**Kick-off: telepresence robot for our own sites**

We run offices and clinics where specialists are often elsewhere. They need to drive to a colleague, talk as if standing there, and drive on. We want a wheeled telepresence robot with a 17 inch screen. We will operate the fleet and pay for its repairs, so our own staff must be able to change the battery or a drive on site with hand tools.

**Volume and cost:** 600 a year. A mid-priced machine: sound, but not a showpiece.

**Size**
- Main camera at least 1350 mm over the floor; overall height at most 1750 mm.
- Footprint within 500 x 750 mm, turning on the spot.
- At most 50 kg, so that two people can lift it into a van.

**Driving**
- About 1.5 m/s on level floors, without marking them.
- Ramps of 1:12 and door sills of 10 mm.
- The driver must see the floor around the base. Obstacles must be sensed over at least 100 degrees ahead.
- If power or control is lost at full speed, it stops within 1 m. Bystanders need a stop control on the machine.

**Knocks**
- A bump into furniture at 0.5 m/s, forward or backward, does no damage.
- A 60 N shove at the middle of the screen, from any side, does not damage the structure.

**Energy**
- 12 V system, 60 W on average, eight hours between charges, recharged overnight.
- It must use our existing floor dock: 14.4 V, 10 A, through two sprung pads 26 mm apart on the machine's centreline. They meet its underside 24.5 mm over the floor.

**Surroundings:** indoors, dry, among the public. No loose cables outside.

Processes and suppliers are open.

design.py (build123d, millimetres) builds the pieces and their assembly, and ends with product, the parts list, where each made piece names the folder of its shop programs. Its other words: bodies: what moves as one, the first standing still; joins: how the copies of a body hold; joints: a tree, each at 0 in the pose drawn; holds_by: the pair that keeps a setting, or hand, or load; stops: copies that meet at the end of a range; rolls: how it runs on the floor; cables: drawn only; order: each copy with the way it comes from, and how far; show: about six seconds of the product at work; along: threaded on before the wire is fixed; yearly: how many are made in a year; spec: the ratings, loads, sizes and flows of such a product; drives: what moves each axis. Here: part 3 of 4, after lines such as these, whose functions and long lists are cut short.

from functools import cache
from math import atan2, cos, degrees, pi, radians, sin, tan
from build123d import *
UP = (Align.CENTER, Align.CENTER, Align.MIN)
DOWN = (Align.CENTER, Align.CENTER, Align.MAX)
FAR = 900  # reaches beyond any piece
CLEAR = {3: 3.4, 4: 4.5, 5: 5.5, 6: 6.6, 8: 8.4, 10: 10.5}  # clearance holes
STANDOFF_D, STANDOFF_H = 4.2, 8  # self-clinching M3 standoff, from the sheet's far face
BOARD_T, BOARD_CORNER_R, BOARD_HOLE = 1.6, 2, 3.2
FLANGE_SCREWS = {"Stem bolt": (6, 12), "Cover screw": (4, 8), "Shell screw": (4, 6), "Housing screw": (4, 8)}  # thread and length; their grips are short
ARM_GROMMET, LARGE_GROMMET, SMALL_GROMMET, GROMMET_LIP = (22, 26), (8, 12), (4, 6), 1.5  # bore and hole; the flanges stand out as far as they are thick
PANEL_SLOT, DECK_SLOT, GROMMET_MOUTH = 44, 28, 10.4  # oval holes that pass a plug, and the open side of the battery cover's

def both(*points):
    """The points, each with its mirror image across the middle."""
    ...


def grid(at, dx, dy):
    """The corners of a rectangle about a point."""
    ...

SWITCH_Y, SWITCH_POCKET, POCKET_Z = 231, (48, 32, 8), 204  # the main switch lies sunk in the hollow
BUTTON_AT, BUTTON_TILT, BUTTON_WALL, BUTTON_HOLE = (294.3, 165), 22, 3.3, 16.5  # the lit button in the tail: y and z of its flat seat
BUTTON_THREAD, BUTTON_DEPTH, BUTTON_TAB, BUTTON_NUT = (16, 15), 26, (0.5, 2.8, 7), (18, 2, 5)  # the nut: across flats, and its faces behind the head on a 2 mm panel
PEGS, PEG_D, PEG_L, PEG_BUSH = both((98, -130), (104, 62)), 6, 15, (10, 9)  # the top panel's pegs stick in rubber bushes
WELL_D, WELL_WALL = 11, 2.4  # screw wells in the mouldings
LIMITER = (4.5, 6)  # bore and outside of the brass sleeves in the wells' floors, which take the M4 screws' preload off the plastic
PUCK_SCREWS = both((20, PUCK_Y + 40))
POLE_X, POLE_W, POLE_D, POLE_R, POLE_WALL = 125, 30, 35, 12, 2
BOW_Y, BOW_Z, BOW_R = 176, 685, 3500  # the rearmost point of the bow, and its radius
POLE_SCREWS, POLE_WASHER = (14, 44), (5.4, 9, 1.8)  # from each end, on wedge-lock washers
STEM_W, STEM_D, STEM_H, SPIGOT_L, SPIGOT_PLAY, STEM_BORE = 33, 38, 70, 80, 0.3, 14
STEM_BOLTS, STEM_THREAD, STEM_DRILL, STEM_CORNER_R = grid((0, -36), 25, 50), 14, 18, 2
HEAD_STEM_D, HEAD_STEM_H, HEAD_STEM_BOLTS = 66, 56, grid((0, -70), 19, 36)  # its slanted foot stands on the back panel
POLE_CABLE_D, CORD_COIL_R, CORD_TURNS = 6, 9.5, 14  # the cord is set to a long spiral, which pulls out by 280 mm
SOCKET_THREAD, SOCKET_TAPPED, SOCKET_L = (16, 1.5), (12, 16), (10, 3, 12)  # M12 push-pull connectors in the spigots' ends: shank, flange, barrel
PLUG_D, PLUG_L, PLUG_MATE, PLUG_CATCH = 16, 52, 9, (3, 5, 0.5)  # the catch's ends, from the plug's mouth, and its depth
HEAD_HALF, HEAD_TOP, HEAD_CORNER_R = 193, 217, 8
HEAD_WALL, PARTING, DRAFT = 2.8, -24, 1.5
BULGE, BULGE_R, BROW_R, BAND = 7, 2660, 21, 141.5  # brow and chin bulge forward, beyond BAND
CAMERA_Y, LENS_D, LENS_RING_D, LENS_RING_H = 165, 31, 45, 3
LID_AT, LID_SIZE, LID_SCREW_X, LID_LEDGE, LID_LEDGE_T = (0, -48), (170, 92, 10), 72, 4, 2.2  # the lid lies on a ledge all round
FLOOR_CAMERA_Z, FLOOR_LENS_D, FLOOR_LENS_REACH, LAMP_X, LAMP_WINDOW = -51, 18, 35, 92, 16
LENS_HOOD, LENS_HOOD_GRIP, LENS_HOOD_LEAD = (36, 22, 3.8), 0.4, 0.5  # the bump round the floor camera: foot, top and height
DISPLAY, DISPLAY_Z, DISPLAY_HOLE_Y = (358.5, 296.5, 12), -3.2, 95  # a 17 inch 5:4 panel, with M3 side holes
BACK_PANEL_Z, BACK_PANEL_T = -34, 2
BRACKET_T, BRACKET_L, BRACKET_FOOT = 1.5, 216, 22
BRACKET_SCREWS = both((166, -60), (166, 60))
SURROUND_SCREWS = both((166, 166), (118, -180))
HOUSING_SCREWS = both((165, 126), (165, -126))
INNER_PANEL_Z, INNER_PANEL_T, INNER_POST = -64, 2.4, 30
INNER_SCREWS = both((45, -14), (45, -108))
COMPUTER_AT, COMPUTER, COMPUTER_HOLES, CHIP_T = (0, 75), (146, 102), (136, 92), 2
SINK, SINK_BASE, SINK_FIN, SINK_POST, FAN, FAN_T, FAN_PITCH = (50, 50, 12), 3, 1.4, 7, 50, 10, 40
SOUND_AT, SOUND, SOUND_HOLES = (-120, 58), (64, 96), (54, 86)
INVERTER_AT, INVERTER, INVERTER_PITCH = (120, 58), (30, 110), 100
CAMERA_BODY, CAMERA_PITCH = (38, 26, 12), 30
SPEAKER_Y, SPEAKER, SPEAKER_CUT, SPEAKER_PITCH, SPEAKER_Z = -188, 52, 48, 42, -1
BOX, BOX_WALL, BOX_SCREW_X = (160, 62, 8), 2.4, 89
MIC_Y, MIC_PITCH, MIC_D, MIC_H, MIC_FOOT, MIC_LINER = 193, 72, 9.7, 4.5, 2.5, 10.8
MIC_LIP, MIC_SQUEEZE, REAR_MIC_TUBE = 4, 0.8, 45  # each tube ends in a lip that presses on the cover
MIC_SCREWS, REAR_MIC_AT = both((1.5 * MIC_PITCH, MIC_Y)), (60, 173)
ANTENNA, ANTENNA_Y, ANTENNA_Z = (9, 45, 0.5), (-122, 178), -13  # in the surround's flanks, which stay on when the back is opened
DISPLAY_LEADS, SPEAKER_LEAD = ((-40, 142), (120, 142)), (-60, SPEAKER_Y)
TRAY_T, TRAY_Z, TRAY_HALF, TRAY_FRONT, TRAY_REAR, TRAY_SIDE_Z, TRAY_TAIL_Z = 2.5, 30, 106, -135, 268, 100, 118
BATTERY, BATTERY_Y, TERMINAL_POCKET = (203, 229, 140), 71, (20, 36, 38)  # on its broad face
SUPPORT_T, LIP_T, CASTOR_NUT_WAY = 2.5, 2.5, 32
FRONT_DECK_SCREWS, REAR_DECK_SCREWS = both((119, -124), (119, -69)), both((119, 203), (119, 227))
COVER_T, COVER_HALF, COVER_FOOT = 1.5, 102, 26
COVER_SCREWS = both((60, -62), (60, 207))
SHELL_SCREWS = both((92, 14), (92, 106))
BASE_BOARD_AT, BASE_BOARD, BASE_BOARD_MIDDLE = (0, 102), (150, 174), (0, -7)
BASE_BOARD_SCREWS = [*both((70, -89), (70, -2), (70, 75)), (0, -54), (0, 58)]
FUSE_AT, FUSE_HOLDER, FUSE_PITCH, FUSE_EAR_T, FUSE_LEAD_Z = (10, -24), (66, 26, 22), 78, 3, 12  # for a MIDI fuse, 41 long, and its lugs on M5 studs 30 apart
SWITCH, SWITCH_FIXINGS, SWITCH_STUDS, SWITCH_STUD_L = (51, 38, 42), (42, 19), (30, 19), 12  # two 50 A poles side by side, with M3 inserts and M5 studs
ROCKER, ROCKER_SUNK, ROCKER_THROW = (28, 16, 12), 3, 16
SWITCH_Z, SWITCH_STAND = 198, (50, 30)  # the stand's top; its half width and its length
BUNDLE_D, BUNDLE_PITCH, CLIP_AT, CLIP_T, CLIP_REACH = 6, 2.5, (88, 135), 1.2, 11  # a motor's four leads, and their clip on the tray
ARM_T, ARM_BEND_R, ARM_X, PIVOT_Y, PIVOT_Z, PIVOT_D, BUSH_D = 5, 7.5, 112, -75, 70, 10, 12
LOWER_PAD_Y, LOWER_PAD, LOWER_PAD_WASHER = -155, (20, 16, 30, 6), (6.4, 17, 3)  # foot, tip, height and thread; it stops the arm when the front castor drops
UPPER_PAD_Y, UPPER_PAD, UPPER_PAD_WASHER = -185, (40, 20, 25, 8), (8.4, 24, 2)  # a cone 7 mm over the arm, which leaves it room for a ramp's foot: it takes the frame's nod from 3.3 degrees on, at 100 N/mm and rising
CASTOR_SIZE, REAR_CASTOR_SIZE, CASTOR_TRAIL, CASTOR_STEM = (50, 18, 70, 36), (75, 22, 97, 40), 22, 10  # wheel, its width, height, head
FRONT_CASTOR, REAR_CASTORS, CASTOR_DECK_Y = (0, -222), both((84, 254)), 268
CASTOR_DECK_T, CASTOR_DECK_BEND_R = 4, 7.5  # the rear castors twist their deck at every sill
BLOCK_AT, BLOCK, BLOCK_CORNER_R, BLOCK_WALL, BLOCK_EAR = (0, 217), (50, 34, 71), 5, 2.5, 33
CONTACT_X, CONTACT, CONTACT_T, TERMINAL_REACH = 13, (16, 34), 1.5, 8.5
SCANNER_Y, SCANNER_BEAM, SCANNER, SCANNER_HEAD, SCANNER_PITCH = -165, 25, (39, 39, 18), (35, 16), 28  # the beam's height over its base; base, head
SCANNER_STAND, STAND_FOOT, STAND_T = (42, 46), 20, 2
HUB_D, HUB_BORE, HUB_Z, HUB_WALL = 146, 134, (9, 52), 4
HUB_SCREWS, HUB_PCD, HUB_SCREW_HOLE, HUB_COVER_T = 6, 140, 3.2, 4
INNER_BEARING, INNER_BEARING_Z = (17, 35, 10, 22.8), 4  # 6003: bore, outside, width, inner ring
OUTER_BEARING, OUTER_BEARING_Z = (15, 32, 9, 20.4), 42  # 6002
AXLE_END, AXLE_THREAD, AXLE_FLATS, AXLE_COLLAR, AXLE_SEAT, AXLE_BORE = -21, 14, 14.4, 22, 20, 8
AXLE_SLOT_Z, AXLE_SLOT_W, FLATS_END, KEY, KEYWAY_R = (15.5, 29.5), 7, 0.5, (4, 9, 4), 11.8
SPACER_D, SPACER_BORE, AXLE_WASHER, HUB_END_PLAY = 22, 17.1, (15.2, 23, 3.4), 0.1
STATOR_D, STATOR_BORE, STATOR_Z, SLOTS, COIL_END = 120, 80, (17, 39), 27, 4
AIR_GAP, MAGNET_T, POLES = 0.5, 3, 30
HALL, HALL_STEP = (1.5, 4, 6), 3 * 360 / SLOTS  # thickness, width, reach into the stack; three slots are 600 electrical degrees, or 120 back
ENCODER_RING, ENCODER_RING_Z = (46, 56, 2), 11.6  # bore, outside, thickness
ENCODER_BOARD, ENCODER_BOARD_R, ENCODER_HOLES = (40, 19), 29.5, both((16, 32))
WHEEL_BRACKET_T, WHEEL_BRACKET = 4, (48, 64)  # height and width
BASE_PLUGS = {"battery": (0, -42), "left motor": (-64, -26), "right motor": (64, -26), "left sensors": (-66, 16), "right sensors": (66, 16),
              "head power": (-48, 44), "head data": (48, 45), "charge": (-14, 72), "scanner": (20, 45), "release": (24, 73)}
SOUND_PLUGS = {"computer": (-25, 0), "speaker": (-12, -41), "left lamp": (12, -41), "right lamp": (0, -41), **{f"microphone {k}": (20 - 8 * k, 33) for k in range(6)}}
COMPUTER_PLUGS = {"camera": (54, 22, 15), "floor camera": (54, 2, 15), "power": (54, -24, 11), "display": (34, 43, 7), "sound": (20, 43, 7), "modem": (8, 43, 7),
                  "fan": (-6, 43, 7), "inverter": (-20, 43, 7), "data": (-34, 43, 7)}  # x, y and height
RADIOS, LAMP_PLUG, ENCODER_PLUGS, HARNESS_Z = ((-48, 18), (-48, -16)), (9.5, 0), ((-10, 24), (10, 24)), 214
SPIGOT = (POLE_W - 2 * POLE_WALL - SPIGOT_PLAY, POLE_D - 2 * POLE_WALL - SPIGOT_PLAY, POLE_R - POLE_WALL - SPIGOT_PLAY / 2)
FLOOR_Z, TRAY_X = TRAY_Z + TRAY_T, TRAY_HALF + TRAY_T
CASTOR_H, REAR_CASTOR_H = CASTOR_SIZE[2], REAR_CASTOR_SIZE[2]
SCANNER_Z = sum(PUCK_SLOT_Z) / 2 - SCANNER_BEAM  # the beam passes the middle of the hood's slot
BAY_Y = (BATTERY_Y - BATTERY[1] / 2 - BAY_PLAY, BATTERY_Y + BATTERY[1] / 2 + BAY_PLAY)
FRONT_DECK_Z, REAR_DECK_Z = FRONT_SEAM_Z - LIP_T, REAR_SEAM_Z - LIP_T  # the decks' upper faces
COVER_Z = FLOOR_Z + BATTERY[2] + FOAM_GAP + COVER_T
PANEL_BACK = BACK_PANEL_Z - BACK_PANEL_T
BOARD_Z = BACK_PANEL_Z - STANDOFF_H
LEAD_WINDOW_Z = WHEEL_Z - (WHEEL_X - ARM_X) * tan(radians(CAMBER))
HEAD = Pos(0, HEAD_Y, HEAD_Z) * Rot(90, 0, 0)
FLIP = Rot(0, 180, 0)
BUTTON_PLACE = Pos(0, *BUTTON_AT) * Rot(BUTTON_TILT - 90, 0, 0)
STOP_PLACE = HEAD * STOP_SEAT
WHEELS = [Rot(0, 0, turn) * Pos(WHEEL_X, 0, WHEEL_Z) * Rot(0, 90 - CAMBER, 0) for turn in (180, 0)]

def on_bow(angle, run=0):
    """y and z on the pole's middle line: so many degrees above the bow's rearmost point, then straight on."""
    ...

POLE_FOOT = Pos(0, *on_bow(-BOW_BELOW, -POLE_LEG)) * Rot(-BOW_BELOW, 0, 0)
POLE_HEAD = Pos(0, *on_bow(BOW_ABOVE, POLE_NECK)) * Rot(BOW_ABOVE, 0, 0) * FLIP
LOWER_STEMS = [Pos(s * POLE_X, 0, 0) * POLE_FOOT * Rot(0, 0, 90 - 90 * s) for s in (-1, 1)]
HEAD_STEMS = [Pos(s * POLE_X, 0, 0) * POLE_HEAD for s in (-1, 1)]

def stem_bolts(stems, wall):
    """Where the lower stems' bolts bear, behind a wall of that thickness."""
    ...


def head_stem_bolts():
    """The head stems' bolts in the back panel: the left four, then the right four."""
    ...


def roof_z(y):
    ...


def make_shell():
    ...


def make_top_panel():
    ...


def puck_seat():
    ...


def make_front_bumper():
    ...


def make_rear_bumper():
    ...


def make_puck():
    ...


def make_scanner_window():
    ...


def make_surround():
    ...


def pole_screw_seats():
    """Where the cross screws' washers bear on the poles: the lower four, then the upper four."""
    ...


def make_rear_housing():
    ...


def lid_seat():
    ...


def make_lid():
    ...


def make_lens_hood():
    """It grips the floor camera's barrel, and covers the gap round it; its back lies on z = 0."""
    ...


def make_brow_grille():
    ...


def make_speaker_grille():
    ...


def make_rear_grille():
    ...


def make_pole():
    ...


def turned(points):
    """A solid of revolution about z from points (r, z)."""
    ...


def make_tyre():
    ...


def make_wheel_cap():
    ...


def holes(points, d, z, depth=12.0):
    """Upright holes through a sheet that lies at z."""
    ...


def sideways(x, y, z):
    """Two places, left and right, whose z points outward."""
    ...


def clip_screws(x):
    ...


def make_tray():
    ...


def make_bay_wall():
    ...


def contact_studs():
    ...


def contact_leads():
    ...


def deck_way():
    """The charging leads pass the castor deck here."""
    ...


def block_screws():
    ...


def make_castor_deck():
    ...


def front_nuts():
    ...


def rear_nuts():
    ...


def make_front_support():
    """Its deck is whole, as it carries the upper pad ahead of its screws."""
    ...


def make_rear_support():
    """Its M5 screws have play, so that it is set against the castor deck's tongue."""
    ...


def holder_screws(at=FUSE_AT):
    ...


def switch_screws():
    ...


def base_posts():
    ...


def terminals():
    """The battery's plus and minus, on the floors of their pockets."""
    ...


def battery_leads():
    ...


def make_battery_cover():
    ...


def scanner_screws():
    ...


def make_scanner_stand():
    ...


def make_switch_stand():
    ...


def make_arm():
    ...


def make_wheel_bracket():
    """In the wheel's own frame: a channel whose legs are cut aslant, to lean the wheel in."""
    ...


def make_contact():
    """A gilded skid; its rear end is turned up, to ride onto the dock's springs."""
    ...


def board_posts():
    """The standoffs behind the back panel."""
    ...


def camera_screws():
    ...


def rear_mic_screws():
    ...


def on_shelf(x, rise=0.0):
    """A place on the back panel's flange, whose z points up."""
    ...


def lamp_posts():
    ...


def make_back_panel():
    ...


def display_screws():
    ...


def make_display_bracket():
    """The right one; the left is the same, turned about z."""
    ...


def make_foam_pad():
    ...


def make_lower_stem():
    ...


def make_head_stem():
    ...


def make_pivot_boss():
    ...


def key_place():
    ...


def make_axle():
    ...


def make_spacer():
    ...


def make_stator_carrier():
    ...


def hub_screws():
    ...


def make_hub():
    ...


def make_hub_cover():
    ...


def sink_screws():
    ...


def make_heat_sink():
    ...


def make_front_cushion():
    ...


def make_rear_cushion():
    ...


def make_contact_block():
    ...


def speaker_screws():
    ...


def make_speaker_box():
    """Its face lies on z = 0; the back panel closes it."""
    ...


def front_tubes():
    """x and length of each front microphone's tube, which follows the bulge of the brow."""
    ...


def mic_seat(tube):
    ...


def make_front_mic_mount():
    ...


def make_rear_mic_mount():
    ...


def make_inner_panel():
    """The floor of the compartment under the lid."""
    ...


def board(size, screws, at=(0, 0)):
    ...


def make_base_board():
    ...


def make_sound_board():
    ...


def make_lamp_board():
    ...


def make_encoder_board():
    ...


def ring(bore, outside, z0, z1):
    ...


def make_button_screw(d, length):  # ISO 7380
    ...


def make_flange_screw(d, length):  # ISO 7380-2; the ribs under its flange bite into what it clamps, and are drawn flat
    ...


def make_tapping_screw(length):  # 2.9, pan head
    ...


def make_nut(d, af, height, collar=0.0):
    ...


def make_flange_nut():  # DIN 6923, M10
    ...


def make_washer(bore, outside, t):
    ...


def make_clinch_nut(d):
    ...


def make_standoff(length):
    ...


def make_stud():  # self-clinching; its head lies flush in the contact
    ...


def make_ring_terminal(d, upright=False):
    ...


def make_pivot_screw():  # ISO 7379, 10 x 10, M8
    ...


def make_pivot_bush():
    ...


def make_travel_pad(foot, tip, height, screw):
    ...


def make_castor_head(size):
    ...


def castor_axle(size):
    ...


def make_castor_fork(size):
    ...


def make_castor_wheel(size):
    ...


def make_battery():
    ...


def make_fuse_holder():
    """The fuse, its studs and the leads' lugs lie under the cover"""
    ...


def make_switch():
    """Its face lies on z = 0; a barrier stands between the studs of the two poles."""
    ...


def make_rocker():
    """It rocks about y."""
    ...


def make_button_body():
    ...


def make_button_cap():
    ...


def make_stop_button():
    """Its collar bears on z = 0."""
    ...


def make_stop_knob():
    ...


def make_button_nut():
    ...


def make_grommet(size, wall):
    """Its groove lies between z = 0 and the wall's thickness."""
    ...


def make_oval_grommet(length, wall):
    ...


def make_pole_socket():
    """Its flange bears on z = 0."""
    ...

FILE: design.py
def make_pole_plug():
    """Its mouth lies on z = 0. It latches when it is pushed home, and a pull on its sleeve frees it."""
    r, (low, high, depth) = PLUG_D / 2, PLUG_CATCH
    with BuildPart() as plug:
        add(turned([(6.4, 0), (r, 0), (r, 26), (r - 1, 26), (r - 1, 40), (4.5, PLUG_L), (0, PLUG_L), (0, PLUG_MATE), (6, PLUG_MATE),
                    (6, high), (6 - depth, high), (6 - depth, high - 0.5), (6, low), (6, 0.4)]))
    return plug.part


def make_cable_bush(bore, outside, length):
    """Its flange lies under z = 0."""
    with BuildPart() as bush:
        add([ring(bore, outside + 3, -1, 0), ring(bore, outside + 0.2, 0, length)])
    return bush.part


def make_cable_clip():
    """A nylon P-clip, drawn closed; the bundle runs along y."""
    r, t = BUNDLE_D / 2, CLIP_T
    with BuildPart() as clip:
        with BuildSketch(Plane.XZ):
            Rectangle(CLIP_REACH + 5, 2 * t, align=(Align.MIN, Align.MIN))
            with Locations((0, r + t)):
                Circle(r + t)
                Circle(r, mode=Mode.SUBTRACT)
        extrude(amount=5, both=True)
        add(holes([(CLIP_REACH, 0)], 4.4, 0), mode=Mode.SUBTRACT)
    return clip.part


def make_peg_bush():
    with BuildPart() as bush:
        add([ring(PEG_D - 0.2, PEG_BUSH[0] + 4, -1.5, 0), ring(PEG_D - 0.2, PEG_BUSH[0] + 0.2, 0, PEG_BUSH[1])])
    return bush.part


def make_scanner():
    with BuildPart() as scanner:
        with BuildSketch():
            RectangleRounded(*SCANNER[:2], 4)
        extrude(amount=SCANNER[2])
        with Locations((0, 0, SCANNER[2])):
            Cone(SCANNER_HEAD[0] / 2, SCANNER_HEAD[0] / 2 - 1, SCANNER_HEAD[1], align=UP)
        add(holes([(x, y - SCANNER_Y) for x, y in scanner_screws()], 3, 0, 16), mode=Mode.SUBTRACT)
    return scanner.part


def make_bearing_ring(size, outer):
    bore, outside, width, split_d = size
    with BuildPart() as race:
        add(ring(split_d + 0.2, outside, 0, width) if outer else ring(bore, split_d, 0, width))
        if outer:  # the seals lie back from the faces
            add([ring(split_d, outside - 6, z, z + 0.3) for z in (0, width - 0.3)], mode=Mode.SUBTRACT)
    return race.part


def make_key():
    with BuildPart() as key:
        with BuildSketch():
            SlotOverall(KEY[1], KEY[0])
        extrude(amount=KEY[2])
    return key.part


def hall_places():
    """The mouths of three slots."""
    return [Rot(0, 0, 180 / SLOTS + k * HALL_STEP) * Pos(STATOR_D / 2 - HALL[0] / 2 - 0.1, 0, STATOR_Z[0] + HALL[2]) for k in (-1, 0, 1)]


def make_stator_core():
    r = STATOR_D / 2
    with BuildPart() as core:
        with BuildSketch(Plane.XY.offset(STATOR_Z[0])):
            Circle(r)
            with PolarLocations(0, SLOTS, 180 / SLOTS):
                Polygon((45, -2.7), (r - 2.5, -4.2), (r - 2, -1), (r, -1), (r + 1, 0), (r, 1), (r - 2, 1), (r - 2.5, 4.2), (45, 2.7), align=None, mode=Mode.SUBTRACT)
            Circle(STATOR_BORE / 2, mode=Mode.SUBTRACT)
        extrude(amount=STATOR_Z[1] - STATOR_Z[0])
        with Locations(*hall_places()):  # notches for the Hall sensors
            Box(HALL[0] + 0.4, HALL[1] + 0.2, HALL[2], align=DOWN, mode=Mode.SUBTRACT)
    return core.part


def make_stator_winding():
    """A coil round each tooth, and the ring of leads that joins them."""
    length, middle = STATOR_Z[1] - STATOR_Z[0], sum(STATOR_Z) / 2
    with BuildPart(mode=Mode.PRIVATE) as coil:
        with BuildSketch(Plane.YZ.offset(45.5)):
            with Locations((0, middle)):
                RectangleRounded(10, length + 2 * COIL_END, 3)
                Rectangle(5.3, length, mode=Mode.SUBTRACT)
        extrude(amount=11)
    with BuildPart() as winding:
        with PolarLocations(0, SLOTS):
            add(coil.part)
        add(ring(87, 93, STATOR_Z[0] - 3, STATOR_Z[0] - 0.5))
    return winding.part


def make_hall_board():
    """Three Hall sensors stand from it into the slots' mouths, where they face the magnets."""
    with BuildPart() as hall:
        with Locations(Pos(0, 0, STATOR_Z[0] - COIL_END - 1.2) * Rot(0, 0, 180 / SLOTS - HALL_STEP - 5)):
            Cylinder(STATOR_D / 2, 1.2, 2 * HALL_STEP + 10, align=None)
        Cylinder(47, FAR, mode=Mode.SUBTRACT)
        with Locations(*hall_places()):
            Box(*HALL[:2], HALL[2] + COIL_END, align=DOWN)
    return hall.part


def make_magnet_ring():
    inner = STATOR_D / 2 + AIR_GAP
    with BuildPart() as rotor:
        add(ring(2 * inner, HUB_BORE - 0.04, *STATOR_Z))
        with Locations((0, 0, STATOR_Z[0])):  # gaps between the magnets, on their iron ring
            with PolarLocations(inner + MAGNET_T, POLES):
                Box(2 * MAGNET_T, 1.5, STATOR_Z[1] - STATOR_Z[0], align=(Align.MAX, Align.CENTER, Align.MIN), mode=Mode.SUBTRACT)
    return rotor.part


def make_display():
    with BuildPart() as display:
        Box(*DISPLAY, align=DOWN)
        with Locations((-40, 120, -DISPLAY[2]), (120, 120, -DISPLAY[2])):  # LVDS and backlight sockets
            Box(36, 8, 4, align=DOWN)
        with Locations(*[Pos(0, 0, -DISPLAY_Z) * p for p in display_screws()]):
            Cylinder(1.5, BRACKET_T + 6, align=DOWN, mode=Mode.SUBTRACT)
    return display.part

def make_camera(lens_d, reach):
    with BuildPart() as camera:
        with BuildSketch():
            RectangleRounded(*CAMERA_BODY[:2], 3)
        extrude(amount=CAMERA_BODY[2])
        Cylinder(7, reach - 5, align=UP)
        r = lens_d / 2
        add(turned([(0, reach - 11), (r, reach - 11), (r, reach - 0.6), (r - 0.6, reach), (r - 2, reach), (r * 0.55, reach - 2), (r * 0.3, reach - 1), (0, reach - 0.7)]))
        add(holes(both((CAMERA_PITCH / 2, 0)), 3, 0, 3 * CAMERA_BODY[2]), mode=Mode.SUBTRACT)
    return camera.part


def make_computer():
    """A single-board computer with its processor, memory, two radio cards and sockets."""
    with BuildPart() as computer:
        add(board(COMPUTER, grid((0, 0), *COMPUTER_HOLES)))
        for (x, y), size in (((0, 0), (26, 26, CHIP_T)), ((0, -39), (68, 18, 5)), ((-48, 18), (30, 27, 4)), ((-48, -16), (30, 27, 4)),
                             ((54, 22), (17, 14, 15)), ((54, 2), (17, 14, 15)), ((54, -24), (10, 16, 11)), ((0, 43), (80, 7, 7))):
            with Locations((x, y, BOARD_T)):
                Box(*size, align=UP)
        with Locations(*[(x, y, BOARD_T + CHIP_T) for x, y in sink_screws()]):  # tapped posts for the cooler
            Cylinder(3, CHIP_T + BOARD_T + 3, align=DOWN)
            Cylinder(1.5, FAR, mode=Mode.SUBTRACT)
    return computer.part


def make_inverter():
    with BuildPart() as inverter:
        add(board(INVERTER, [(0, s * INVERTER_PITCH / 2) for s in (-1, 1)]))
        for y, size in ((-36, (18, 7, 6)), (-10, (20, 24, 8)), (18, (20, 24, 8)), (39, (18, 7, 6))):
            with Locations((0, y, BOARD_T)):
                Box(*size, align=UP)
    return inverter.part


def make_fan_frame():
    with BuildPart() as frame:
        with BuildSketch():
            RectangleRounded(FAN, FAN, 4)
            Circle(23.6, mode=Mode.SUBTRACT)
        extrude(amount=FAN_T)
        Cylinder(12.5, 2, align=UP)
        Cylinder(1.5, FAN_T - 2, align=UP)
        with PolarLocations(18, 3):
            Box(13, 3, 2, align=UP)
        add(holes(sink_screws(), CLEAR[3], 0, 3 * FAN_T), mode=Mode.SUBTRACT)
    return frame.part


def make_fan_rotor():
    with BuildPart() as rotor:
        add(turned([(1.55, 2.3), (12.5, 2.3), (12.5, FAN_T - 0.5), (0, FAN_T - 0.5), (0, FAN_T - 1.8), (1.55, FAN_T - 1.8)]))
        with Locations(*[Rot(0, 0, k * 360 / 7) * Pos(16.8, 0, 6) * Rot(32, 0, 0) for k in range(7)]):
            Box(11.4, 10, 0.8)
    return rotor.part


def make_speaker():
    """Its flange's back lies on z = 0."""
    with BuildPart() as speaker:
        with BuildSketch():
            RectangleRounded(SPEAKER, SPEAKER, 5)
        extrude(amount=1)
        r = SPEAKER_CUT / 2 - 0.3
        add(turned([(0, 2.6), (r, 2.6), (r, -2), (15, -18), (20, -18), (20, -32), (0, -32)]))
        add([turned([(0, 3), (r - 2, 3), (r - 4, 1), (7, -7), (0, -4)]), *holes(speaker_screws(), CLEAR[3], 0)], mode=Mode.SUBTRACT)
    return speaker.part


def make_microphone():
    with BuildPart() as capsule:
        Cylinder(MIC_D / 2, MIC_H, align=UP)
        Cylinder(3.5, MIC_H + 0.2, align=UP)
    return capsule.part


def make_plain(size):
    """An antenna or a modem."""
    with BuildPart() as block:
        Box(*size, align=UP)
    return block.part


# ======== Where the copies go ========

def upright(points, z):
    return [Pos(x, y, z) for x, y in points]


def hanging(points, z):
    return [Pos(x, y, z) * FLIP for x, y in points]


def in_head(places):
    return [HEAD * place for place in places]


def in_wheels(*places):
    return [wheel * place for wheel in WHEELS for place in places]


CASTORS = [Pos(*FRONT_CASTOR, CASTOR_H), *upright(REAR_CASTORS, REAR_CASTOR_H)]
CASTOR_SIZES = [CASTOR_SIZE, REAR_CASTOR_SIZE, REAR_CASTOR_SIZE]
BLOCK_Z = REAR_CASTOR_H - BLOCK[2]
PAD_SEATS = [Pos(0, LOWER_PAD_Y, FLOOR_Z), Pos(0, UPPER_PAD_Y, FRONT_DECK_Z - SUPPORT_T) * FLIP]
BASE_BOARD_PLACE = Pos(*BASE_BOARD_AT, COVER_Z - COVER_T + STANDOFF_H)
COMPUTER_PLACE, SOUND_PLACE, INVERTER_PLACE = in_head(hanging([COMPUTER_AT, SOUND_AT, INVERTER_AT], BOARD_Z))
SINK_PLACE = COMPUTER_PLACE * Pos(0, 0, BOARD_T + CHIP_T)
FAN_PLACE = SINK_PLACE * Pos(0, 0, SINK[2])
LAMP_PLACES = [HEAD * on_shelf(s * LAMP_X, STANDOFF_H + BOARD_T) * FLIP for s in (-1, 1)]
CAMERA_PLACE = HEAD * Pos(0, CAMERA_Y, BACK_PANEL_Z)
FLOOR_CAMERA_PLACE = HEAD * on_shelf(0, BACK_PANEL_T + CAMERA_BODY[2]) * FLIP
SPEAKER_PLACE = HEAD * Pos(0, SPEAKER_Y, SPEAKER_Z)
MIC_PLACES = in_head([*[Pos(x, MIC_Y, BACK_PANEL_Z + mic_seat(tube)) for x, tube in front_tubes()], *hanging([REAR_MIC_AT], PANEL_BACK - mic_seat(REAR_MIC_TUBE))])
ANTENNA_X = HEAD_HALF - HEAD_WALL - (ANTENNA_Z - PARTING) * tan(radians(DRAFT)) - 0.02
ANTENNA_PLACES = in_head([Pos(s * ANTENNA_X, y, ANTENNA_Z) * Rot(0, -s * (90 + DRAFT), 0) for y in ANTENNA_Y for s in (-1, 1)])
MODEM, MODEM_PLACE = (64, 26, 11), HEAD * Pos(8, LID_AT[1] + 12, INNER_PANEL_Z - INNER_PANEL_T) * FLIP
FOAM_Z, TERMINAL_Z = FLOOR_Z + 38, BLOCK_Z + BLOCK_WALL + 3.2
STEM_MOUTHS = [*[place * Pos(0, 0, -STEM_H) for place in LOWER_STEMS], *[place * Pos(0, 0, -HEAD_STEM_H) for place in HEAD_STEMS]]
POLE_SOCKETS = [place * Pos(0, 0, SPIGOT_L) for place in (*LOWER_STEMS, *HEAD_STEMS)]
POLE_PLUGS = [place * Pos(0, 0, SOCKET_L[1] + SOCKET_L[2] - PLUG_MATE) for place in POLE_SOCKETS]
SWITCH_PLACE = Pos(0, SWITCH_Y, SWITCH_Z - STAND_T)
ROCKER_PLACE = SWITCH_PLACE * Pos(0, 0, -ROCKER_SUNK) * Rot(0, -ROCKER_THROW / 2, 0)
# The lugs of the battery's pole point forward, and those of the dock's to the sides.
SWITCH_LUGS = [SWITCH_PLACE * Pos(x, y, -SWITCH[2]) * Rot(180, 0, 0) * Rot(0, 0, turn) for (x, y), turn in zip(grid((0, 0), *SWITCH_STUDS), (90, 90, 180, 0))]

if __name__ == "__main__":
    m3x6, m3x8, m3x10, m3x30 = [make_button_screw(3, length) for length in (6, 8, 10, 30)]
    m4x6, m4x8, m4x10, m5x8, m5x12, m6x10, m6x12 = [make_button_screw(*size) for size in ((4, 6), (4, 8), (4, 10), (5, 8), (5, 12), (6, 10), (6, 12))]
    flanged = {name: make_flange_screw(*size) for name, size in FLANGE_SCREWS.items()}
    limiter = make_washer(*LIMITER, WELL_WALL)
    tapping_short, tapping_long = make_tapping_screw(9.5), make_tapping_screw(13)
    clinch3, clinch4, clinch5, standoff = make_clinch_nut(3), make_clinch_nut(4), make_clinch_nut(5), make_standoff(STANDOFF_H)

    def each(places, piece):
        return [place * piece for place in places]

    assembly = Compound(children=[
        # the covers, poles and wheels that show
        Pos() * make_shell(),  # Shell-1
        Pos() * make_top_panel(),  # Top panel-1
        Pos() * make_puck(),  # Scanner hood-1
        Pos() * make_scanner_window(),  # Scanner window-1
        Pos() * make_front_bumper(),  # Front bumper-1
        Pos() * make_rear_bumper(),  # Rear bumper-1
        *each(upright(both((POLE_X, 0)), 0), make_pole()),  # Pole
        HEAD * make_surround(),  # Surround-1
        HEAD * make_rear_housing(),  # Rear housing-1
        HEAD * make_lid(),  # Lid-1
        HEAD * make_brow_grille(),  # Brow grille-1
        HEAD * make_speaker_grille(),  # Speaker grille-1
        HEAD * make_rear_grille(),  # Rear grille-1
        HEAD * Pos(0, 0, DISPLAY_Z) * make_display(),  # Display-1
        CAMERA_PLACE * make_camera(LENS_D, BULGE + LENS_RING_H + 0.5 - BACK_PANEL_Z),  # Camera-1
        FLOOR_CAMERA_PLACE * make_camera(FLOOR_LENS_D, FLOOR_LENS_REACH),  # Floor camera-1
        FLOOR_CAMERA_PLACE * Pos(0, 0, FLOOR_LENS_REACH - LENS_HOOD[2]) * make_lens_hood(),  # Lens hood-1
        BUTTON_PLACE * make_button_body(),  # Release button-1
        BUTTON_PLACE * make_button_cap(),  # Button cap-1
        BUTTON_PLACE * Pos(0, 0, BUTTON_NUT[1] - BUTTON_WALL) * make_button_nut(),  # Button nut-1
        STOP_PLACE * make_stop_button(),  # Stop button-1
        STOP_PLACE * make_stop_knob(),  # Stop knob-1
        STOP_PLACE * Pos(0, 0, BUTTON_NUT[1] - HEAD_WALL) * make_button_nut(),  # Stop nut-1
        *each(WHEELS, make_tyre()),  # Tyre
        *each(WHEELS, make_wheel_cap()),  # Wheel cap
        # the frame
        Pos() * make_tray(),  # Tray-1
        Pos() * make_bay_wall(),  # Bay wall-1
        Pos() * make_castor_deck(),  # Castor deck-1
        *each(sideways(TRAY_X, PIVOT_Y, PIVOT_Z), make_pivot_boss()),  # Pivot boss
        *each([*hanging(FRONT_DECK_SCREWS, FRONT_DECK_Z - SUPPORT_T - TRAY_T), *hanging(REAR_DECK_SCREWS, REAR_DECK_Z - SUPPORT_T - TRAY_T)], clinch5),  # Tray nut
        CASTORS[0] * make_castor_head(CASTOR_SIZE),  # Castor head-1
        CASTORS[0] * make_castor_fork(CASTOR_SIZE),  # Castor fork-1
        CASTORS[0] * castor_axle(CASTOR_SIZE) * make_castor_wheel(CASTOR_SIZE),  # Castor wheel-1
        *each(CASTORS[1:], make_castor_head(REAR_CASTOR_SIZE)),  # Rear castor head
        *each(CASTORS[1:], make_castor_fork(REAR_CASTOR_SIZE)),  # Rear castor fork
        *each([castor * castor_axle(REAR_CASTOR_SIZE) for castor in CASTORS[1:]], make_castor_wheel(REAR_CASTOR_SIZE)),  # Rear castor wheel
        *each([*upright([FRONT_CASTOR], CASTOR_H + ARM_T), *upright(REAR_CASTORS, REAR_CASTOR_H + CASTOR_DECK_T)], make_flange_nut()),  # Castor nut
        Pos(*BLOCK_AT, BLOCK_Z) * make_contact_block(),  # Contact block-1
        *each(upright(contact_studs(), BLOCK_Z), make_contact()),  # Contact
        *each(upright(contact_studs(), BLOCK_Z - CONTACT_T), make_stud()),  # Contact stud
        *each(upright(contact_studs(), BLOCK_Z + BLOCK_WALL), make_nut(4, 7, 3.2)),  # Contact nut
        *each([p * Rot(0, 0, 90) for p in upright(contact_studs(), TERMINAL_Z)], make_ring_terminal(4, True)),  # Contact terminal
        *each(upright(contact_studs(), TERMINAL_Z + 1), make_nut(4, 7, 3.2, 1.8)),  # Terminal nut
        *each(upright(block_screws(), REAR_CASTOR_H + CASTOR_DECK_T), clinch4),  # Block nut
        *each(hanging(block_screws(), REAR_CASTOR_H - BLOCK_WALL), m4x10),  # Block screw
        Pos(*deck_way(), REAR_CASTOR_H) * make_oval_grommet(DECK_SLOT, CASTOR_DECK_T),  # Deck grommet-1
        *each(LOWER_STEMS, make_lower_stem()),  # Lower stem
        *each(HEAD_STEMS, make_head_stem()),  # Head stem
        *each([*stem_bolts(LOWER_STEMS, TRAY_T), *in_head(upright(head_stem_bolts(), BACK_PANEL_Z))], flanged["Stem bolt"]),  # Stem bolt
        *each(STEM_MOUTHS, make_cable_bush(POLE_CABLE_D, STEM_BORE, 12)),  # Stem bush
        *each(POLE_SOCKETS, make_pole_socket()),  # Pole socket
        *each(POLE_PLUGS, make_pole_plug()),  # Pole plug
        *each(pole_screw_seats(), make_washer(*POLE_WASHER)),  # Pole washer
        *each([seat * Pos(0, 0, POLE_WASHER[2]) for seat in pole_screw_seats()], m5x12),  # Pole screw
        # the suspension
        Pos() * make_arm(),  # Arm-1
        *each(WHEELS, make_wheel_bracket()),  # Wheel bracket
        *each(sideways(ARM_X, 0, LEAD_WINDOW_Z), make_grommet(ARM_GROMMET, ARM_T)),  # Arm grommet
        *each([p * FLIP for p in sideways(ARM_X, PIVOT_Y, PIVOT_Z)], make_pivot_bush()),  # Pivot bush
        *each(sideways(TRAY_X, PIVOT_Y, PIVOT_Z), make_washer(10.5, 20, 2)),  # Thrust washer
        *each(sideways(TRAY_X, PIVOT_Y, PIVOT_Z), make_pivot_screw()),  # Pivot screw
        PAD_SEATS[0] * make_travel_pad(*LOWER_PAD),  # Lower pad-1
        Pos(0, LOWER_PAD_Y, TRAY_Z) * FLIP * make_washer(*LOWER_PAD_WASHER),  # Pad washer-1
        Pos(0, LOWER_PAD_Y, TRAY_Z - LOWER_PAD_WASHER[2]) * FLIP * m6x12,  # Pad screw-1
        PAD_SEATS[1] * make_travel_pad(*UPPER_PAD),  # Upper pad-1
        Pos(0, UPPER_PAD_Y, FRONT_DECK_Z) * make_washer(*UPPER_PAD_WASHER),  # Upper pad washer-1
        Pos(0, UPPER_PAD_Y, FRONT_DECK_Z + UPPER_PAD_WASHER[2]) * make_button_screw(8, 12),  # Upper pad screw-1
        *each([Pos(s * TRAY_X, *CLIP_AT) * Rot(0, 90 * s, 0) * Rot(0, 0, 90) for s in (-1, 1)], make_cable_clip()),  # Cable clip
        *each([p * FLIP for p in clip_screws(TRAY_HALF)], clinch4),  # Clip nut
        *each(clip_screws(TRAY_X + 2 * CLIP_T), make_washer(4.3, 9, 0.8)),  # Clip washer
        *each(clip_screws(TRAY_X + 2 * CLIP_T + 0.8), m4x8),  # Clip screw
        # the hub motors
        *each(WHEELS, make_axle()),  # Axle
        *each(in_wheels(key_place()), make_key()),  # Key
        *each(WHEELS, make_stator_carrier()),  # Stator carrier
        *each(WHEELS, make_stator_core()),  # Stator core
        *each(WHEELS, make_stator_winding()),  # Stator winding
        *each(WHEELS, make_hall_board()),  # Hall board
        *each(in_wheels(Pos(0, 0, STATOR_Z[0]) * FLIP), make_encoder_board()),  # Encoder board
        *each(in_wheels(*hanging(ENCODER_HOLES, STATOR_Z[0] - BOARD_T)), m3x6),  # Encoder screw
        *each(WHEELS, make_hub()),  # Hub
        *each(WHEELS, make_magnet_ring()),  # Magnet ring
        *each(WHEELS, make_hub_cover()),  # Hub cover
        *each(in_wheels(Pos(0, 0, ENCODER_RING_Z)), make_washer(*ENCODER_RING)),  # Encoder ring
        *each(in_wheels(*hanging(hub_screws(), HUB_Z[0] - HUB_COVER_T)), m3x10),  # Hub screw
        *each(in_wheels(Pos(0, 0, INNER_BEARING_Z)), make_bearing_ring(INNER_BEARING, False)),  # Inboard bearing inner ring
        *each(in_wheels(Pos(0, 0, INNER_BEARING_Z)), make_bearing_ring(INNER_BEARING, True)),  # Inboard bearing outer ring
        *each(in_wheels(Pos(0, 0, OUTER_BEARING_Z)), make_bearing_ring(OUTER_BEARING, False)),  # Outboard bearing inner ring
        *each(in_wheels(Pos(0, 0, OUTER_BEARING_Z)), make_bearing_ring(OUTER_BEARING, True)),  # Outboard bearing outer ring
        *each(WHEELS, make_spacer()),  # Spacer
        *each(in_wheels(Pos(0, 0, -WHEEL_BRACKET_T) * FLIP), make_washer(*AXLE_WASHER)),  # Axle washer
        *each(in_wheels(Pos(0, 0, -WHEEL_BRACKET_T - AXLE_WASHER[2]) * FLIP), make_nut(AXLE_THREAD, 21, 12.8)),  # Axle nut
        *each(in_wheels(Pos(0, 0, AXLE_END)), make_cable_bush(BUNDLE_D, AXLE_BORE, 8)),  # Axle bush
        # the battery and the base's electrics
        Pos() * make_battery(),  # Battery-1
        *each([t * Rot(0, 0, 180) for t in terminals()], make_ring_terminal(6)),  # Battery terminal
        *each([t * Pos(0, 0, 1) for t in terminals()], make_washer(6.1, 11.8, 1.6)),  # Terminal washer
        *each([t * Pos(0, 0, 2.6) for t in terminals()], m6x10),  # Terminal screw
        *each([*[p * FLIP * Rot(0, 0, 90) for p in sideways(TRAY_HALF, BATTERY_Y - 20, FOAM_Z)], Pos(0, BATTERY_Y - 14, COVER_Z - COVER_T) * FLIP * Rot(0, 0, 90)], make_foam_pad()),  # Foam pad
        Pos() * make_battery_cover(),  # Battery cover-1
        *each(hanging([*SHELL_SCREWS, *holder_screws()], COVER_Z - COVER_T), clinch4),  # Cover nut
        *each(upright(battery_leads(), COVER_Z - COVER_T), make_grommet(LARGE_GROMMET, COVER_T)),  # Cover grommet
        *each([*upright(COVER_SCREWS[:2], FRONT_DECK_Z + COVER_T), *upright(COVER_SCREWS[2:], REAR_DECK_Z + COVER_T)], flanged["Cover screw"]),  # Cover screw
        *each(upright(base_posts(), COVER_Z - COVER_T), standoff),  # Base standoff
        BASE_BOARD_PLACE * make_base_board(),  # Base board-1
        *each([BASE_BOARD_PLACE * p for p in upright(BASE_BOARD_SCREWS, BOARD_T)], m3x6),  # Base board screw
        Pos(*FUSE_AT, COVER_Z) * make_fuse_holder(),  # Fuse holder-1
        *each(upright(holder_screws(), COVER_Z + FUSE_EAR_T), m4x6),  # Holder screw
        Pos() * make_switch_stand(),  # Switch stand-1
        SWITCH_PLACE * make_switch(),  # Service switch-1
        ROCKER_PLACE * make_rocker(),  # Switch rocker-1
        *each(SWITCH_LUGS, make_ring_terminal(5)),  # Switch terminal
        *each([lug * Pos(0, 0, 1) for lug in SWITCH_LUGS], make_nut(5, 8, 4.7, 1.5)),  # Stud nut
        *each(upright(switch_screws(), SWITCH_Z), m3x6),  # Switch screw
        Pos() * make_scanner_stand(),  # Scanner stand-1
        Pos(0, SCANNER_Y, SCANNER_Z) * make_scanner(),  # Scanner-1
        *each(hanging(scanner_screws(), SCANNER_Z - STAND_T), m3x6),  # Scanner screw
        *each([*upright(front_nuts()[2:], FRONT_DECK_Z + STAND_T), *upright(rear_nuts()[2:], REAR_DECK_Z + STAND_T)], m4x8),  # Stand screw
        # the bumpers' insides and the covers' screws
        Pos() * make_front_support(),  # Front support-1
        Pos() * make_rear_support(),  # Rear support-1
        *each(hanging(front_nuts(), FRONT_DECK_Z - SUPPORT_T), clinch4),  # Front support nut
        *each(hanging(rear_nuts(), REAR_DECK_Z - SUPPORT_T), clinch4),  # Rear support nut
        *each([*upright(FRONT_DECK_SCREWS, FRONT_DECK_Z), *upright(REAR_DECK_SCREWS, REAR_DECK_Z)], m5x8),  # Support screw
        Pos() * make_front_cushion(),  # Front cushion-1
        Pos() * make_rear_cushion(),  # Rear cushion-1
        *each(upright(SHELL_SCREWS, COVER_Z), limiter),  # Shell sleeve
        *each(upright(SHELL_SCREWS, COVER_Z + WELL_WALL), flanged["Shell screw"]),  # Shell screw
        *[Pos(x, y, roof_z(y) - PEG_L) * make_peg_bush() for x, y in PEGS],  # Peg bush
        *each(hanging(PUCK_SCREWS, puck_seat()), tapping_long),  # Hood screw
        # the head's inside
        HEAD * make_back_panel(),  # Back panel-1
        *each(in_head(hanging(board_posts(), BACK_PANEL_Z)), standoff),  # Head standoff
        *each(in_head(hanging(INNER_SCREWS, BACK_PANEL_Z)), make_standoff(INNER_POST)),  # Long standoff
        *each(in_head([on_shelf(x) for x in lamp_posts()]), standoff),  # Lamp standoff
        *each(in_head([*hanging(MIC_SCREWS, PANEL_BACK), *upright(rear_mic_screws(), BACK_PANEL_Z)]), clinch3),  # Mount nut
        *each(in_head([*upright(HOUSING_SCREWS, BACK_PANEL_Z), *hanging(both((BOX_SCREW_X, SPEAKER_Y)), PANEL_BACK)]), clinch4),  # Panel nut
        *each(in_head(upright(DISPLAY_LEADS, PANEL_BACK)), make_oval_grommet(PANEL_SLOT, BACK_PANEL_T)),  # Panel grommet
        HEAD * Pos(*SPEAKER_LEAD, PANEL_BACK) * make_grommet(SMALL_GROMMET, BACK_PANEL_T),  # Speaker grommet-1
        *each([HEAD * Rot(0, 0, 180), HEAD], make_display_bracket()),  # Display bracket
        *each(in_head(upright(BRACKET_SCREWS, BACK_PANEL_Z + BRACKET_T)), clinch3),  # Bracket nut
        *each(in_head(display_screws()), m3x6),  # Display screw
        *each(in_head(hanging(BRACKET_SCREWS, PANEL_BACK)), m3x6),  # Bracket screw
        *each(in_head([*hanging(camera_screws(), PANEL_BACK), *[on_shelf(s * CAMERA_PITCH / 2) * FLIP for s in (-1, 1)]]), m3x8),  # Camera screw
        *each(LAMP_PLACES, make_lamp_board()),  # Lamp board
        *each(in_head([on_shelf(x, STANDOFF_H + BOARD_T) for x in lamp_posts()]), m3x6),  # Lamp screw
        SPEAKER_PLACE * FLIP * make_speaker_box(),  # Speaker box-1
        SPEAKER_PLACE * make_speaker(),  # Speaker-1
        *each([SPEAKER_PLACE * p for p in upright(speaker_screws(), 1)], tapping_short),  # Speaker screw
        *each(in_head(upright(both((BOX_SCREW_X, SPEAKER_Y)), BACK_PANEL_Z + BOX_WALL)), m4x8),  # Box screw
        HEAD * Pos(0, MIC_Y, BACK_PANEL_Z) * make_front_mic_mount(),  # Front microphone mount-1
        HEAD * Pos(*REAR_MIC_AT, PANEL_BACK) * FLIP * make_rear_mic_mount(),  # Rear microphone mount-1
        *each(MIC_PLACES, make_microphone()),  # Microphone
        *each(in_head([*upright(MIC_SCREWS, BACK_PANEL_Z + MIC_FOOT), *hanging(rear_mic_screws(), PANEL_BACK - MIC_FOOT)]), m3x8),  # Mount screw
        COMPUTER_PLACE * make_computer(),  # Computer-1
        SOUND_PLACE * make_sound_board(),  # Sound board-1
        INVERTER_PLACE * make_inverter(),  # Inverter-1
        *each(in_head(hanging(board_posts(), BOARD_Z - BOARD_T)), m3x6),  # Board screw
        SINK_PLACE * make_heat_sink(),  # Heat sink-1
        FAN_PLACE * make_fan_frame(),  # Fan frame-1
        FAN_PLACE * make_fan_rotor(),  # Fan rotor-1
        *each([FAN_PLACE * p for p in upright(sink_screws(), FAN_T)], m3x30),  # Fan screw
        HEAD * make_inner_panel(),  # Inner panel-1
        *each(in_head(hanging(INNER_SCREWS, INNER_PANEL_Z - INNER_PANEL_T)), m3x6),  # Inner panel screw
        MODEM_PLACE * make_plain(MODEM),  # Modem-1
        *each(ANTENNA_PLACES, make_plain(ANTENNA)),  # Antenna
        *each(in_head(hanging(SURROUND_SCREWS, PANEL_BACK)), tapping_long),  # Surround screw
        *each(in_head(hanging(HOUSING_SCREWS, PANEL_BACK)), limiter),  # Housing sleeve
        *each(in_head(hanging(HOUSING_SCREWS, PANEL_BACK - WELL_WALL)), flanged["Housing screw"]),  # Housing screw
        *each(in_head(hanging(both((LID_SCREW_X, LID_AT[1])), lid_seat())), tapping_short),  # Lid screw
    ])


# ======== The product ========

def copies(name, *numbers):
    """Name-1 to Name-n for one number; from the first to the last for two."""
    first, last = (1, *numbers)[-2:]
    return [f"{name}-{k}" for k in range(first, last + 1)]


def point(place, x=0.0, y=0.0, z=0.0):
    return [round(v, 3) for v in (place * Pos(x, y, z)).position]


def way(place, sign=1):
    return [round(v, 6) for v in Plane(place).z_dir * sign]


def put(names, source=None, travel=40):
    step = {"put": [names] if isinstance(names, str) else names}
    return {**step, "from": source, "travel": travel} if source else step


def group(name, *steps):
    return {"group": name, "steps": list(steps)}


def made(name, material, finish, **more):
    return {name: {"folder": name.lower().replace(" ", "_"), "material": material, "finish": finish, **more}}


def bought(what, *names, **more):
    return {name: {"bought": what, **more} for name in names}


def thread(d, place, depth, male=False, pitch=None):
    """A thread that starts at a place and runs down its z."""
    return {"male": male, "d": d, "pitch": pitch or {3: 0.5, 4: 0.7, 5: 0.8, 6: 1, 8: 1.25, 10: 1.5}[d], "from": point(place), "to": point(place, z=-depth)}


def stem_threads(sides, bolts):
    """The pole screws' threads, on those sides of a spigot, the bolts' and the socket's."""
    cross = [Pos(0, s * SPIGOT[1] / 2, z) * Rot(-90 * s, 0, 0) for z in POLE_SCREWS for s in sides]
    return [*[thread(5, place, (SPIGOT[1] - STEM_BORE) / 2) for place in cross], *[thread(6, place, STEM_THREAD) for place in bolts],
            thread(SOCKET_THREAD[0], Pos(0, 0, SPIGOT_L), SOCKET_TAPPED[0], pitch=SOCKET_THREAD[1])]

def cable(d, finish, corners, on_arm=0):
    """A cable through corner points, each rounded to a little over three diameters; the first few may ride on the arm."""
    points = [Vector(*p) for p in corners]
    ways = [(b - a).normalized() for a, b in zip(points, points[1:])]
    through = [(0, points[0], ways[0])]
    for k in range(1, len(points) - 1):
        reach = max(3.1 * d * tan(radians(ways[k - 1].get_angle(ways[k]) / 2)), 1.5)
        through += [(k, points[k] - ways[k - 1] * reach, ways[k - 1]), (k, points[k] + ways[k] * reach, ways[k])]
    through.append((len(points) - 1, points[-1], ways[-1]))
    return {"d": d, "finish": finish, "through": [["arm" if k < on_arm else "frame", [round(v, 2) for v in p], [round(v, 4) for v in w]] for k, p, w in through]}


def head(*corners):
    return [point(HEAD, *corner) for corner in corners]


def base_plug(name, rise=HARNESS_Z, dx=0.0, dy=0.0):
    """The last corner of a cable over a plug of the base board, and its end."""
    x, y, z = point(BASE_BOARD_PLACE, *BASE_PLUGS[name], BOARD_T)
    return [(x + dx, y + dy, rise), (x + dx, y + dy, z + 0.5)]


def sound_plug(name, rise=18, dx=0.0):
    x, y = SOUND_PLUGS[name]
    return [point(SOUND_PLACE, x + dx, y, z) for z in (rise, BOARD_T + 0.5)]


def computer_plug(name, rise, dx=0.0, dy=0.0):
    x, y, height = COMPUTER_PLUGS[name]
    return [point(COMPUTER_PLACE, x + dx, y + dy, z) for z in (rise, BOARD_T + height)]


def spiral_cord(k):
    """It leaves each plug straight, and opens to its spiral within two turns."""
    low, high = [Vector(point(POLE_PLUGS[n], z=PLUG_L)) for n in (k, k + 2)]
    first, last = [degrees(atan2(end.Z - BOW_Z, end.Y - BOW_Y + BOW_R)) for end in (low, high)]

    def spot(turn):
        angle, r = first + (last - first) * turn / CORD_TURNS, CORD_COIL_R * sin(pi / 4 * min(turn, CORD_TURNS - turn, 2)) ** 2
        return (Pos(low.X, *on_bow(angle)) * Rot(angle, 0, 0) * Rot(0, 0, 360 * turn) * Pos(r, 0)).position

    turns = [n / 6 for n in range(1, 6 * CORD_TURNS)]
    through = [(low, way(POLE_FOOT)), *[(spot(t), (spot(t + 0.01) - spot(t - 0.01)).normalized()) for t in turns], (high, way(POLE_HEAD, -1))]
    return {"d": POLE_CABLE_D, "finish": "black rubber", "through": [["frame", [round(v, 2) for v in p], [round(v, 4) for v in w]] for p, w in through]}


def pole_cables(k, finish, plug, in_the_head):
    """A lead from the base board to the lower stem's socket, a cord with two plugs in the pole, and a lead from the head stem's socket to the computer."""
    x, under = (2 * k - 1) * POLE_X, point(STEM_MOUTHS[k], z=-26)
    return [cable(POLE_CABLE_D, finish, [*base_plug(plug)[::-1], (x, 181, HARNESS_Z), (x, 181, under[2]), under, point(POLE_SOCKETS[k], z=-SOCKET_L[0])]),
            spiral_cord(k),
            cable(POLE_CABLE_D, finish, [point(POLE_SOCKETS[k + 2], z=-SOCKET_L[0]), point(STEM_MOUTHS[k + 2], z=-22), *in_the_head])]


def beside(corners, offset):
    """The corners of one lead of a bundle, which begins so far off the bundle's middle."""
    points = [Vector(*p) for p in corners]
    ways = [(b - a).normalized() for a, b in zip(points, points[1:])]
    moved = [points[0] + offset]
    for p, a, b in zip(points[1:], ways, ways[1:]):
        mitre = (a + b).normalized()
        moved.append(p + offset - a * (offset.dot(mitre) / a.dot(mitre)))
        offset = offset - mitre * (2 * offset.dot(mitre))
    return [tuple(p) for p in (*moved, points[-1] + offset)]


def motor_cables(k):
    """Three phase wires and a sensor cable leave through the axle as one bundle, turn to the rear and rise clear of the arm; a loop between it and the clip lets the arm rock."""
    wheel, side, name = WHEELS[k], 2 * k - 1, ("left", "right")[k]
    inside = lambda *corners: [point(wheel, *corner) for corner in corners]
    clip = (side * (TRAY_X + CLIP_T + BUNDLE_D / 2), CLIP_AT[0])
    middle = [*inside((0, 0, 0), (0, 0, AXLE_END - 11)), (side * 124, 22, 70), (side * 126, 12, 134), (side * 124, 38, 134), (*clip, 92), (*clip, HARNESS_Z - 5)]
    lanes = grid((0, 0), BUNDLE_PITCH, BUNDLE_PITCH)  # a glass-fibre sleeve guards them in the axle's slot
    turn_in = lambda lane: (*lane, 23 - 1.2 * lane[0])
    bundle = lambda lane: beside(middle, Vector(point(wheel, *lane)) - Vector(middle[0]))[1:]
    wires = []
    for phase, lane, colour in ((-1, lanes[0], "yellow"), (0, lanes[1], "green"), (1, lanes[3], "blue")):
        leads = inside((43.5, 2.6 * phase, 15), (30, 2.6 * phase, 15), (20, *turn_in(lane)[1:]), turn_in(lane))
        wires.append(cable(2.3, f"{colour} plastic", [*leads, *bundle(lane), *base_plug(f"{name} motor", HARNESS_Z - 4, dy=side * phase * 7.5)], 7))
    leads = inside((10, 24, STATOR_Z[0] + 0.5), (10, 24, 27), (24, lanes[2][1], 25), turn_in(lanes[2]))
    return [*wires, cable(2.4, "grey plastic", [*leads, *bundle(lanes[2]), (side * 66, 93, HARNESS_Z - 6), *base_plug(f"{name} sensors", HARNESS_Z - 6)], 7),
            cable(1.8, "grey plastic", inside((-10, 24, STATOR_Z[0] + 0.5), (-10, 24, 31), (26, 13, 31), (27, 12, 12), (46.9, 6, 12)), 5)]


def base_cables():
    plus, minus = [point(t, -1.6 * 6 - 3, 0, 3) for t in terminals()]
    z, (fuse_x, fuse_y), lane = COVER_Z + FUSE_LEAD_Z, FUSE_AT, -BASE_BOARD[0] / 2 - 4.5
    riser, way_y = BAY_Y[1] + 6.5, deck_way()[1]
    fused, switched, charging, docked = [point(lug, 1.6 * 5 + 2.5, 0, 2.5) for lug in SWITCH_LUGS]
    left, right, rear, low = fused[0], switched[0], *docked[1:]
    from_contact = lambda x, y: [(x, y, TERMINAL_Z + 9), (x, y, 55), (x / 3, way_y, 80), (x / 3, way_y, 110)]
    from_button = [point(BUTTON_PLACE, z=-BUTTON_DEPTH - BUTTON_TAB[2] - reach) for reach in (0, 10)]
    dock_minus, dock_plus = [from_contact(*at) for at in contact_leads()]
    return [
        cable(4.5, "red plastic", [plus, (*plus[:2], z + 4), (fuse_x + FUSE_HOLDER[0] / 2 + 12, fuse_y, z), (fuse_x + FUSE_HOLDER[0] / 2, fuse_y, z)]),  # battery to fuse
        cable(4.5, "red plastic", [(fuse_x - FUSE_HOLDER[0] / 2, fuse_y, z), (lane, fuse_y, z), (lane, riser, z), (left, riser, z), (left, riser, low), fused]),  # fuse to service switch
        cable(4.5, "red plastic", [switched, (right, riser, low), (right, riser, HARNESS_Z + 4), *base_plug("battery", HARNESS_Z + 4, -3.6)]),
        cable(4.5, "black plastic", [minus, (*minus[:2], HARNESS_Z + 12), *base_plug("battery", HARNESS_Z + 4, 3.6)]),
        cable(3, "red plastic", [*dock_plus, (4, 254, 114), (20, 254, 134), (40, rear + 4, 134), (40, rear, low), docked]),  # contact to the switch's second pole
        cable(3, "red plastic", [charging, (-38, rear, low), (-38, 204, low), (-38, 204, HARNESS_Z), *base_plug("charge", dx=-2.5)]),
        cable(3, "black plastic", [*dock_minus, (-4, 228, 122), (-4, 228, 138), (-2, 204, 146), (-2, 204, HARNESS_Z), *base_plug("charge", dx=2.5)]),
        # The release button's three cores; their loop lets the shell be raised 200 mm while they are plugged.
        cable(3, "grey plastic", [*from_button, (72, 256, low), (72, 204, low - 8), (46, 204, low - 8), (46, 204, HARNESS_Z), *base_plug("release")]),
        cable(3.5, "black rubber", [(12, SCANNER_Y + SCANNER[1] / 2, SCANNER_Z + 5), (12, -105, SCANNER_Z + 5), (-32, -50, 197), (-32, 44, HARNESS_Z - 8), (-12, 60, HARNESS_Z - 7),
                                    (-12, 84, HARNESS_Z - 7), *base_plug("scanner", HARNESS_Z - 7)]),
        *pole_cables(0, "black rubber", "head power", computer_plug("power", 35)),
        *pole_cables(1, "grey plastic", "head data", [*head((70, 70, -72)), *computer_plug("data", 31)]),
    ]
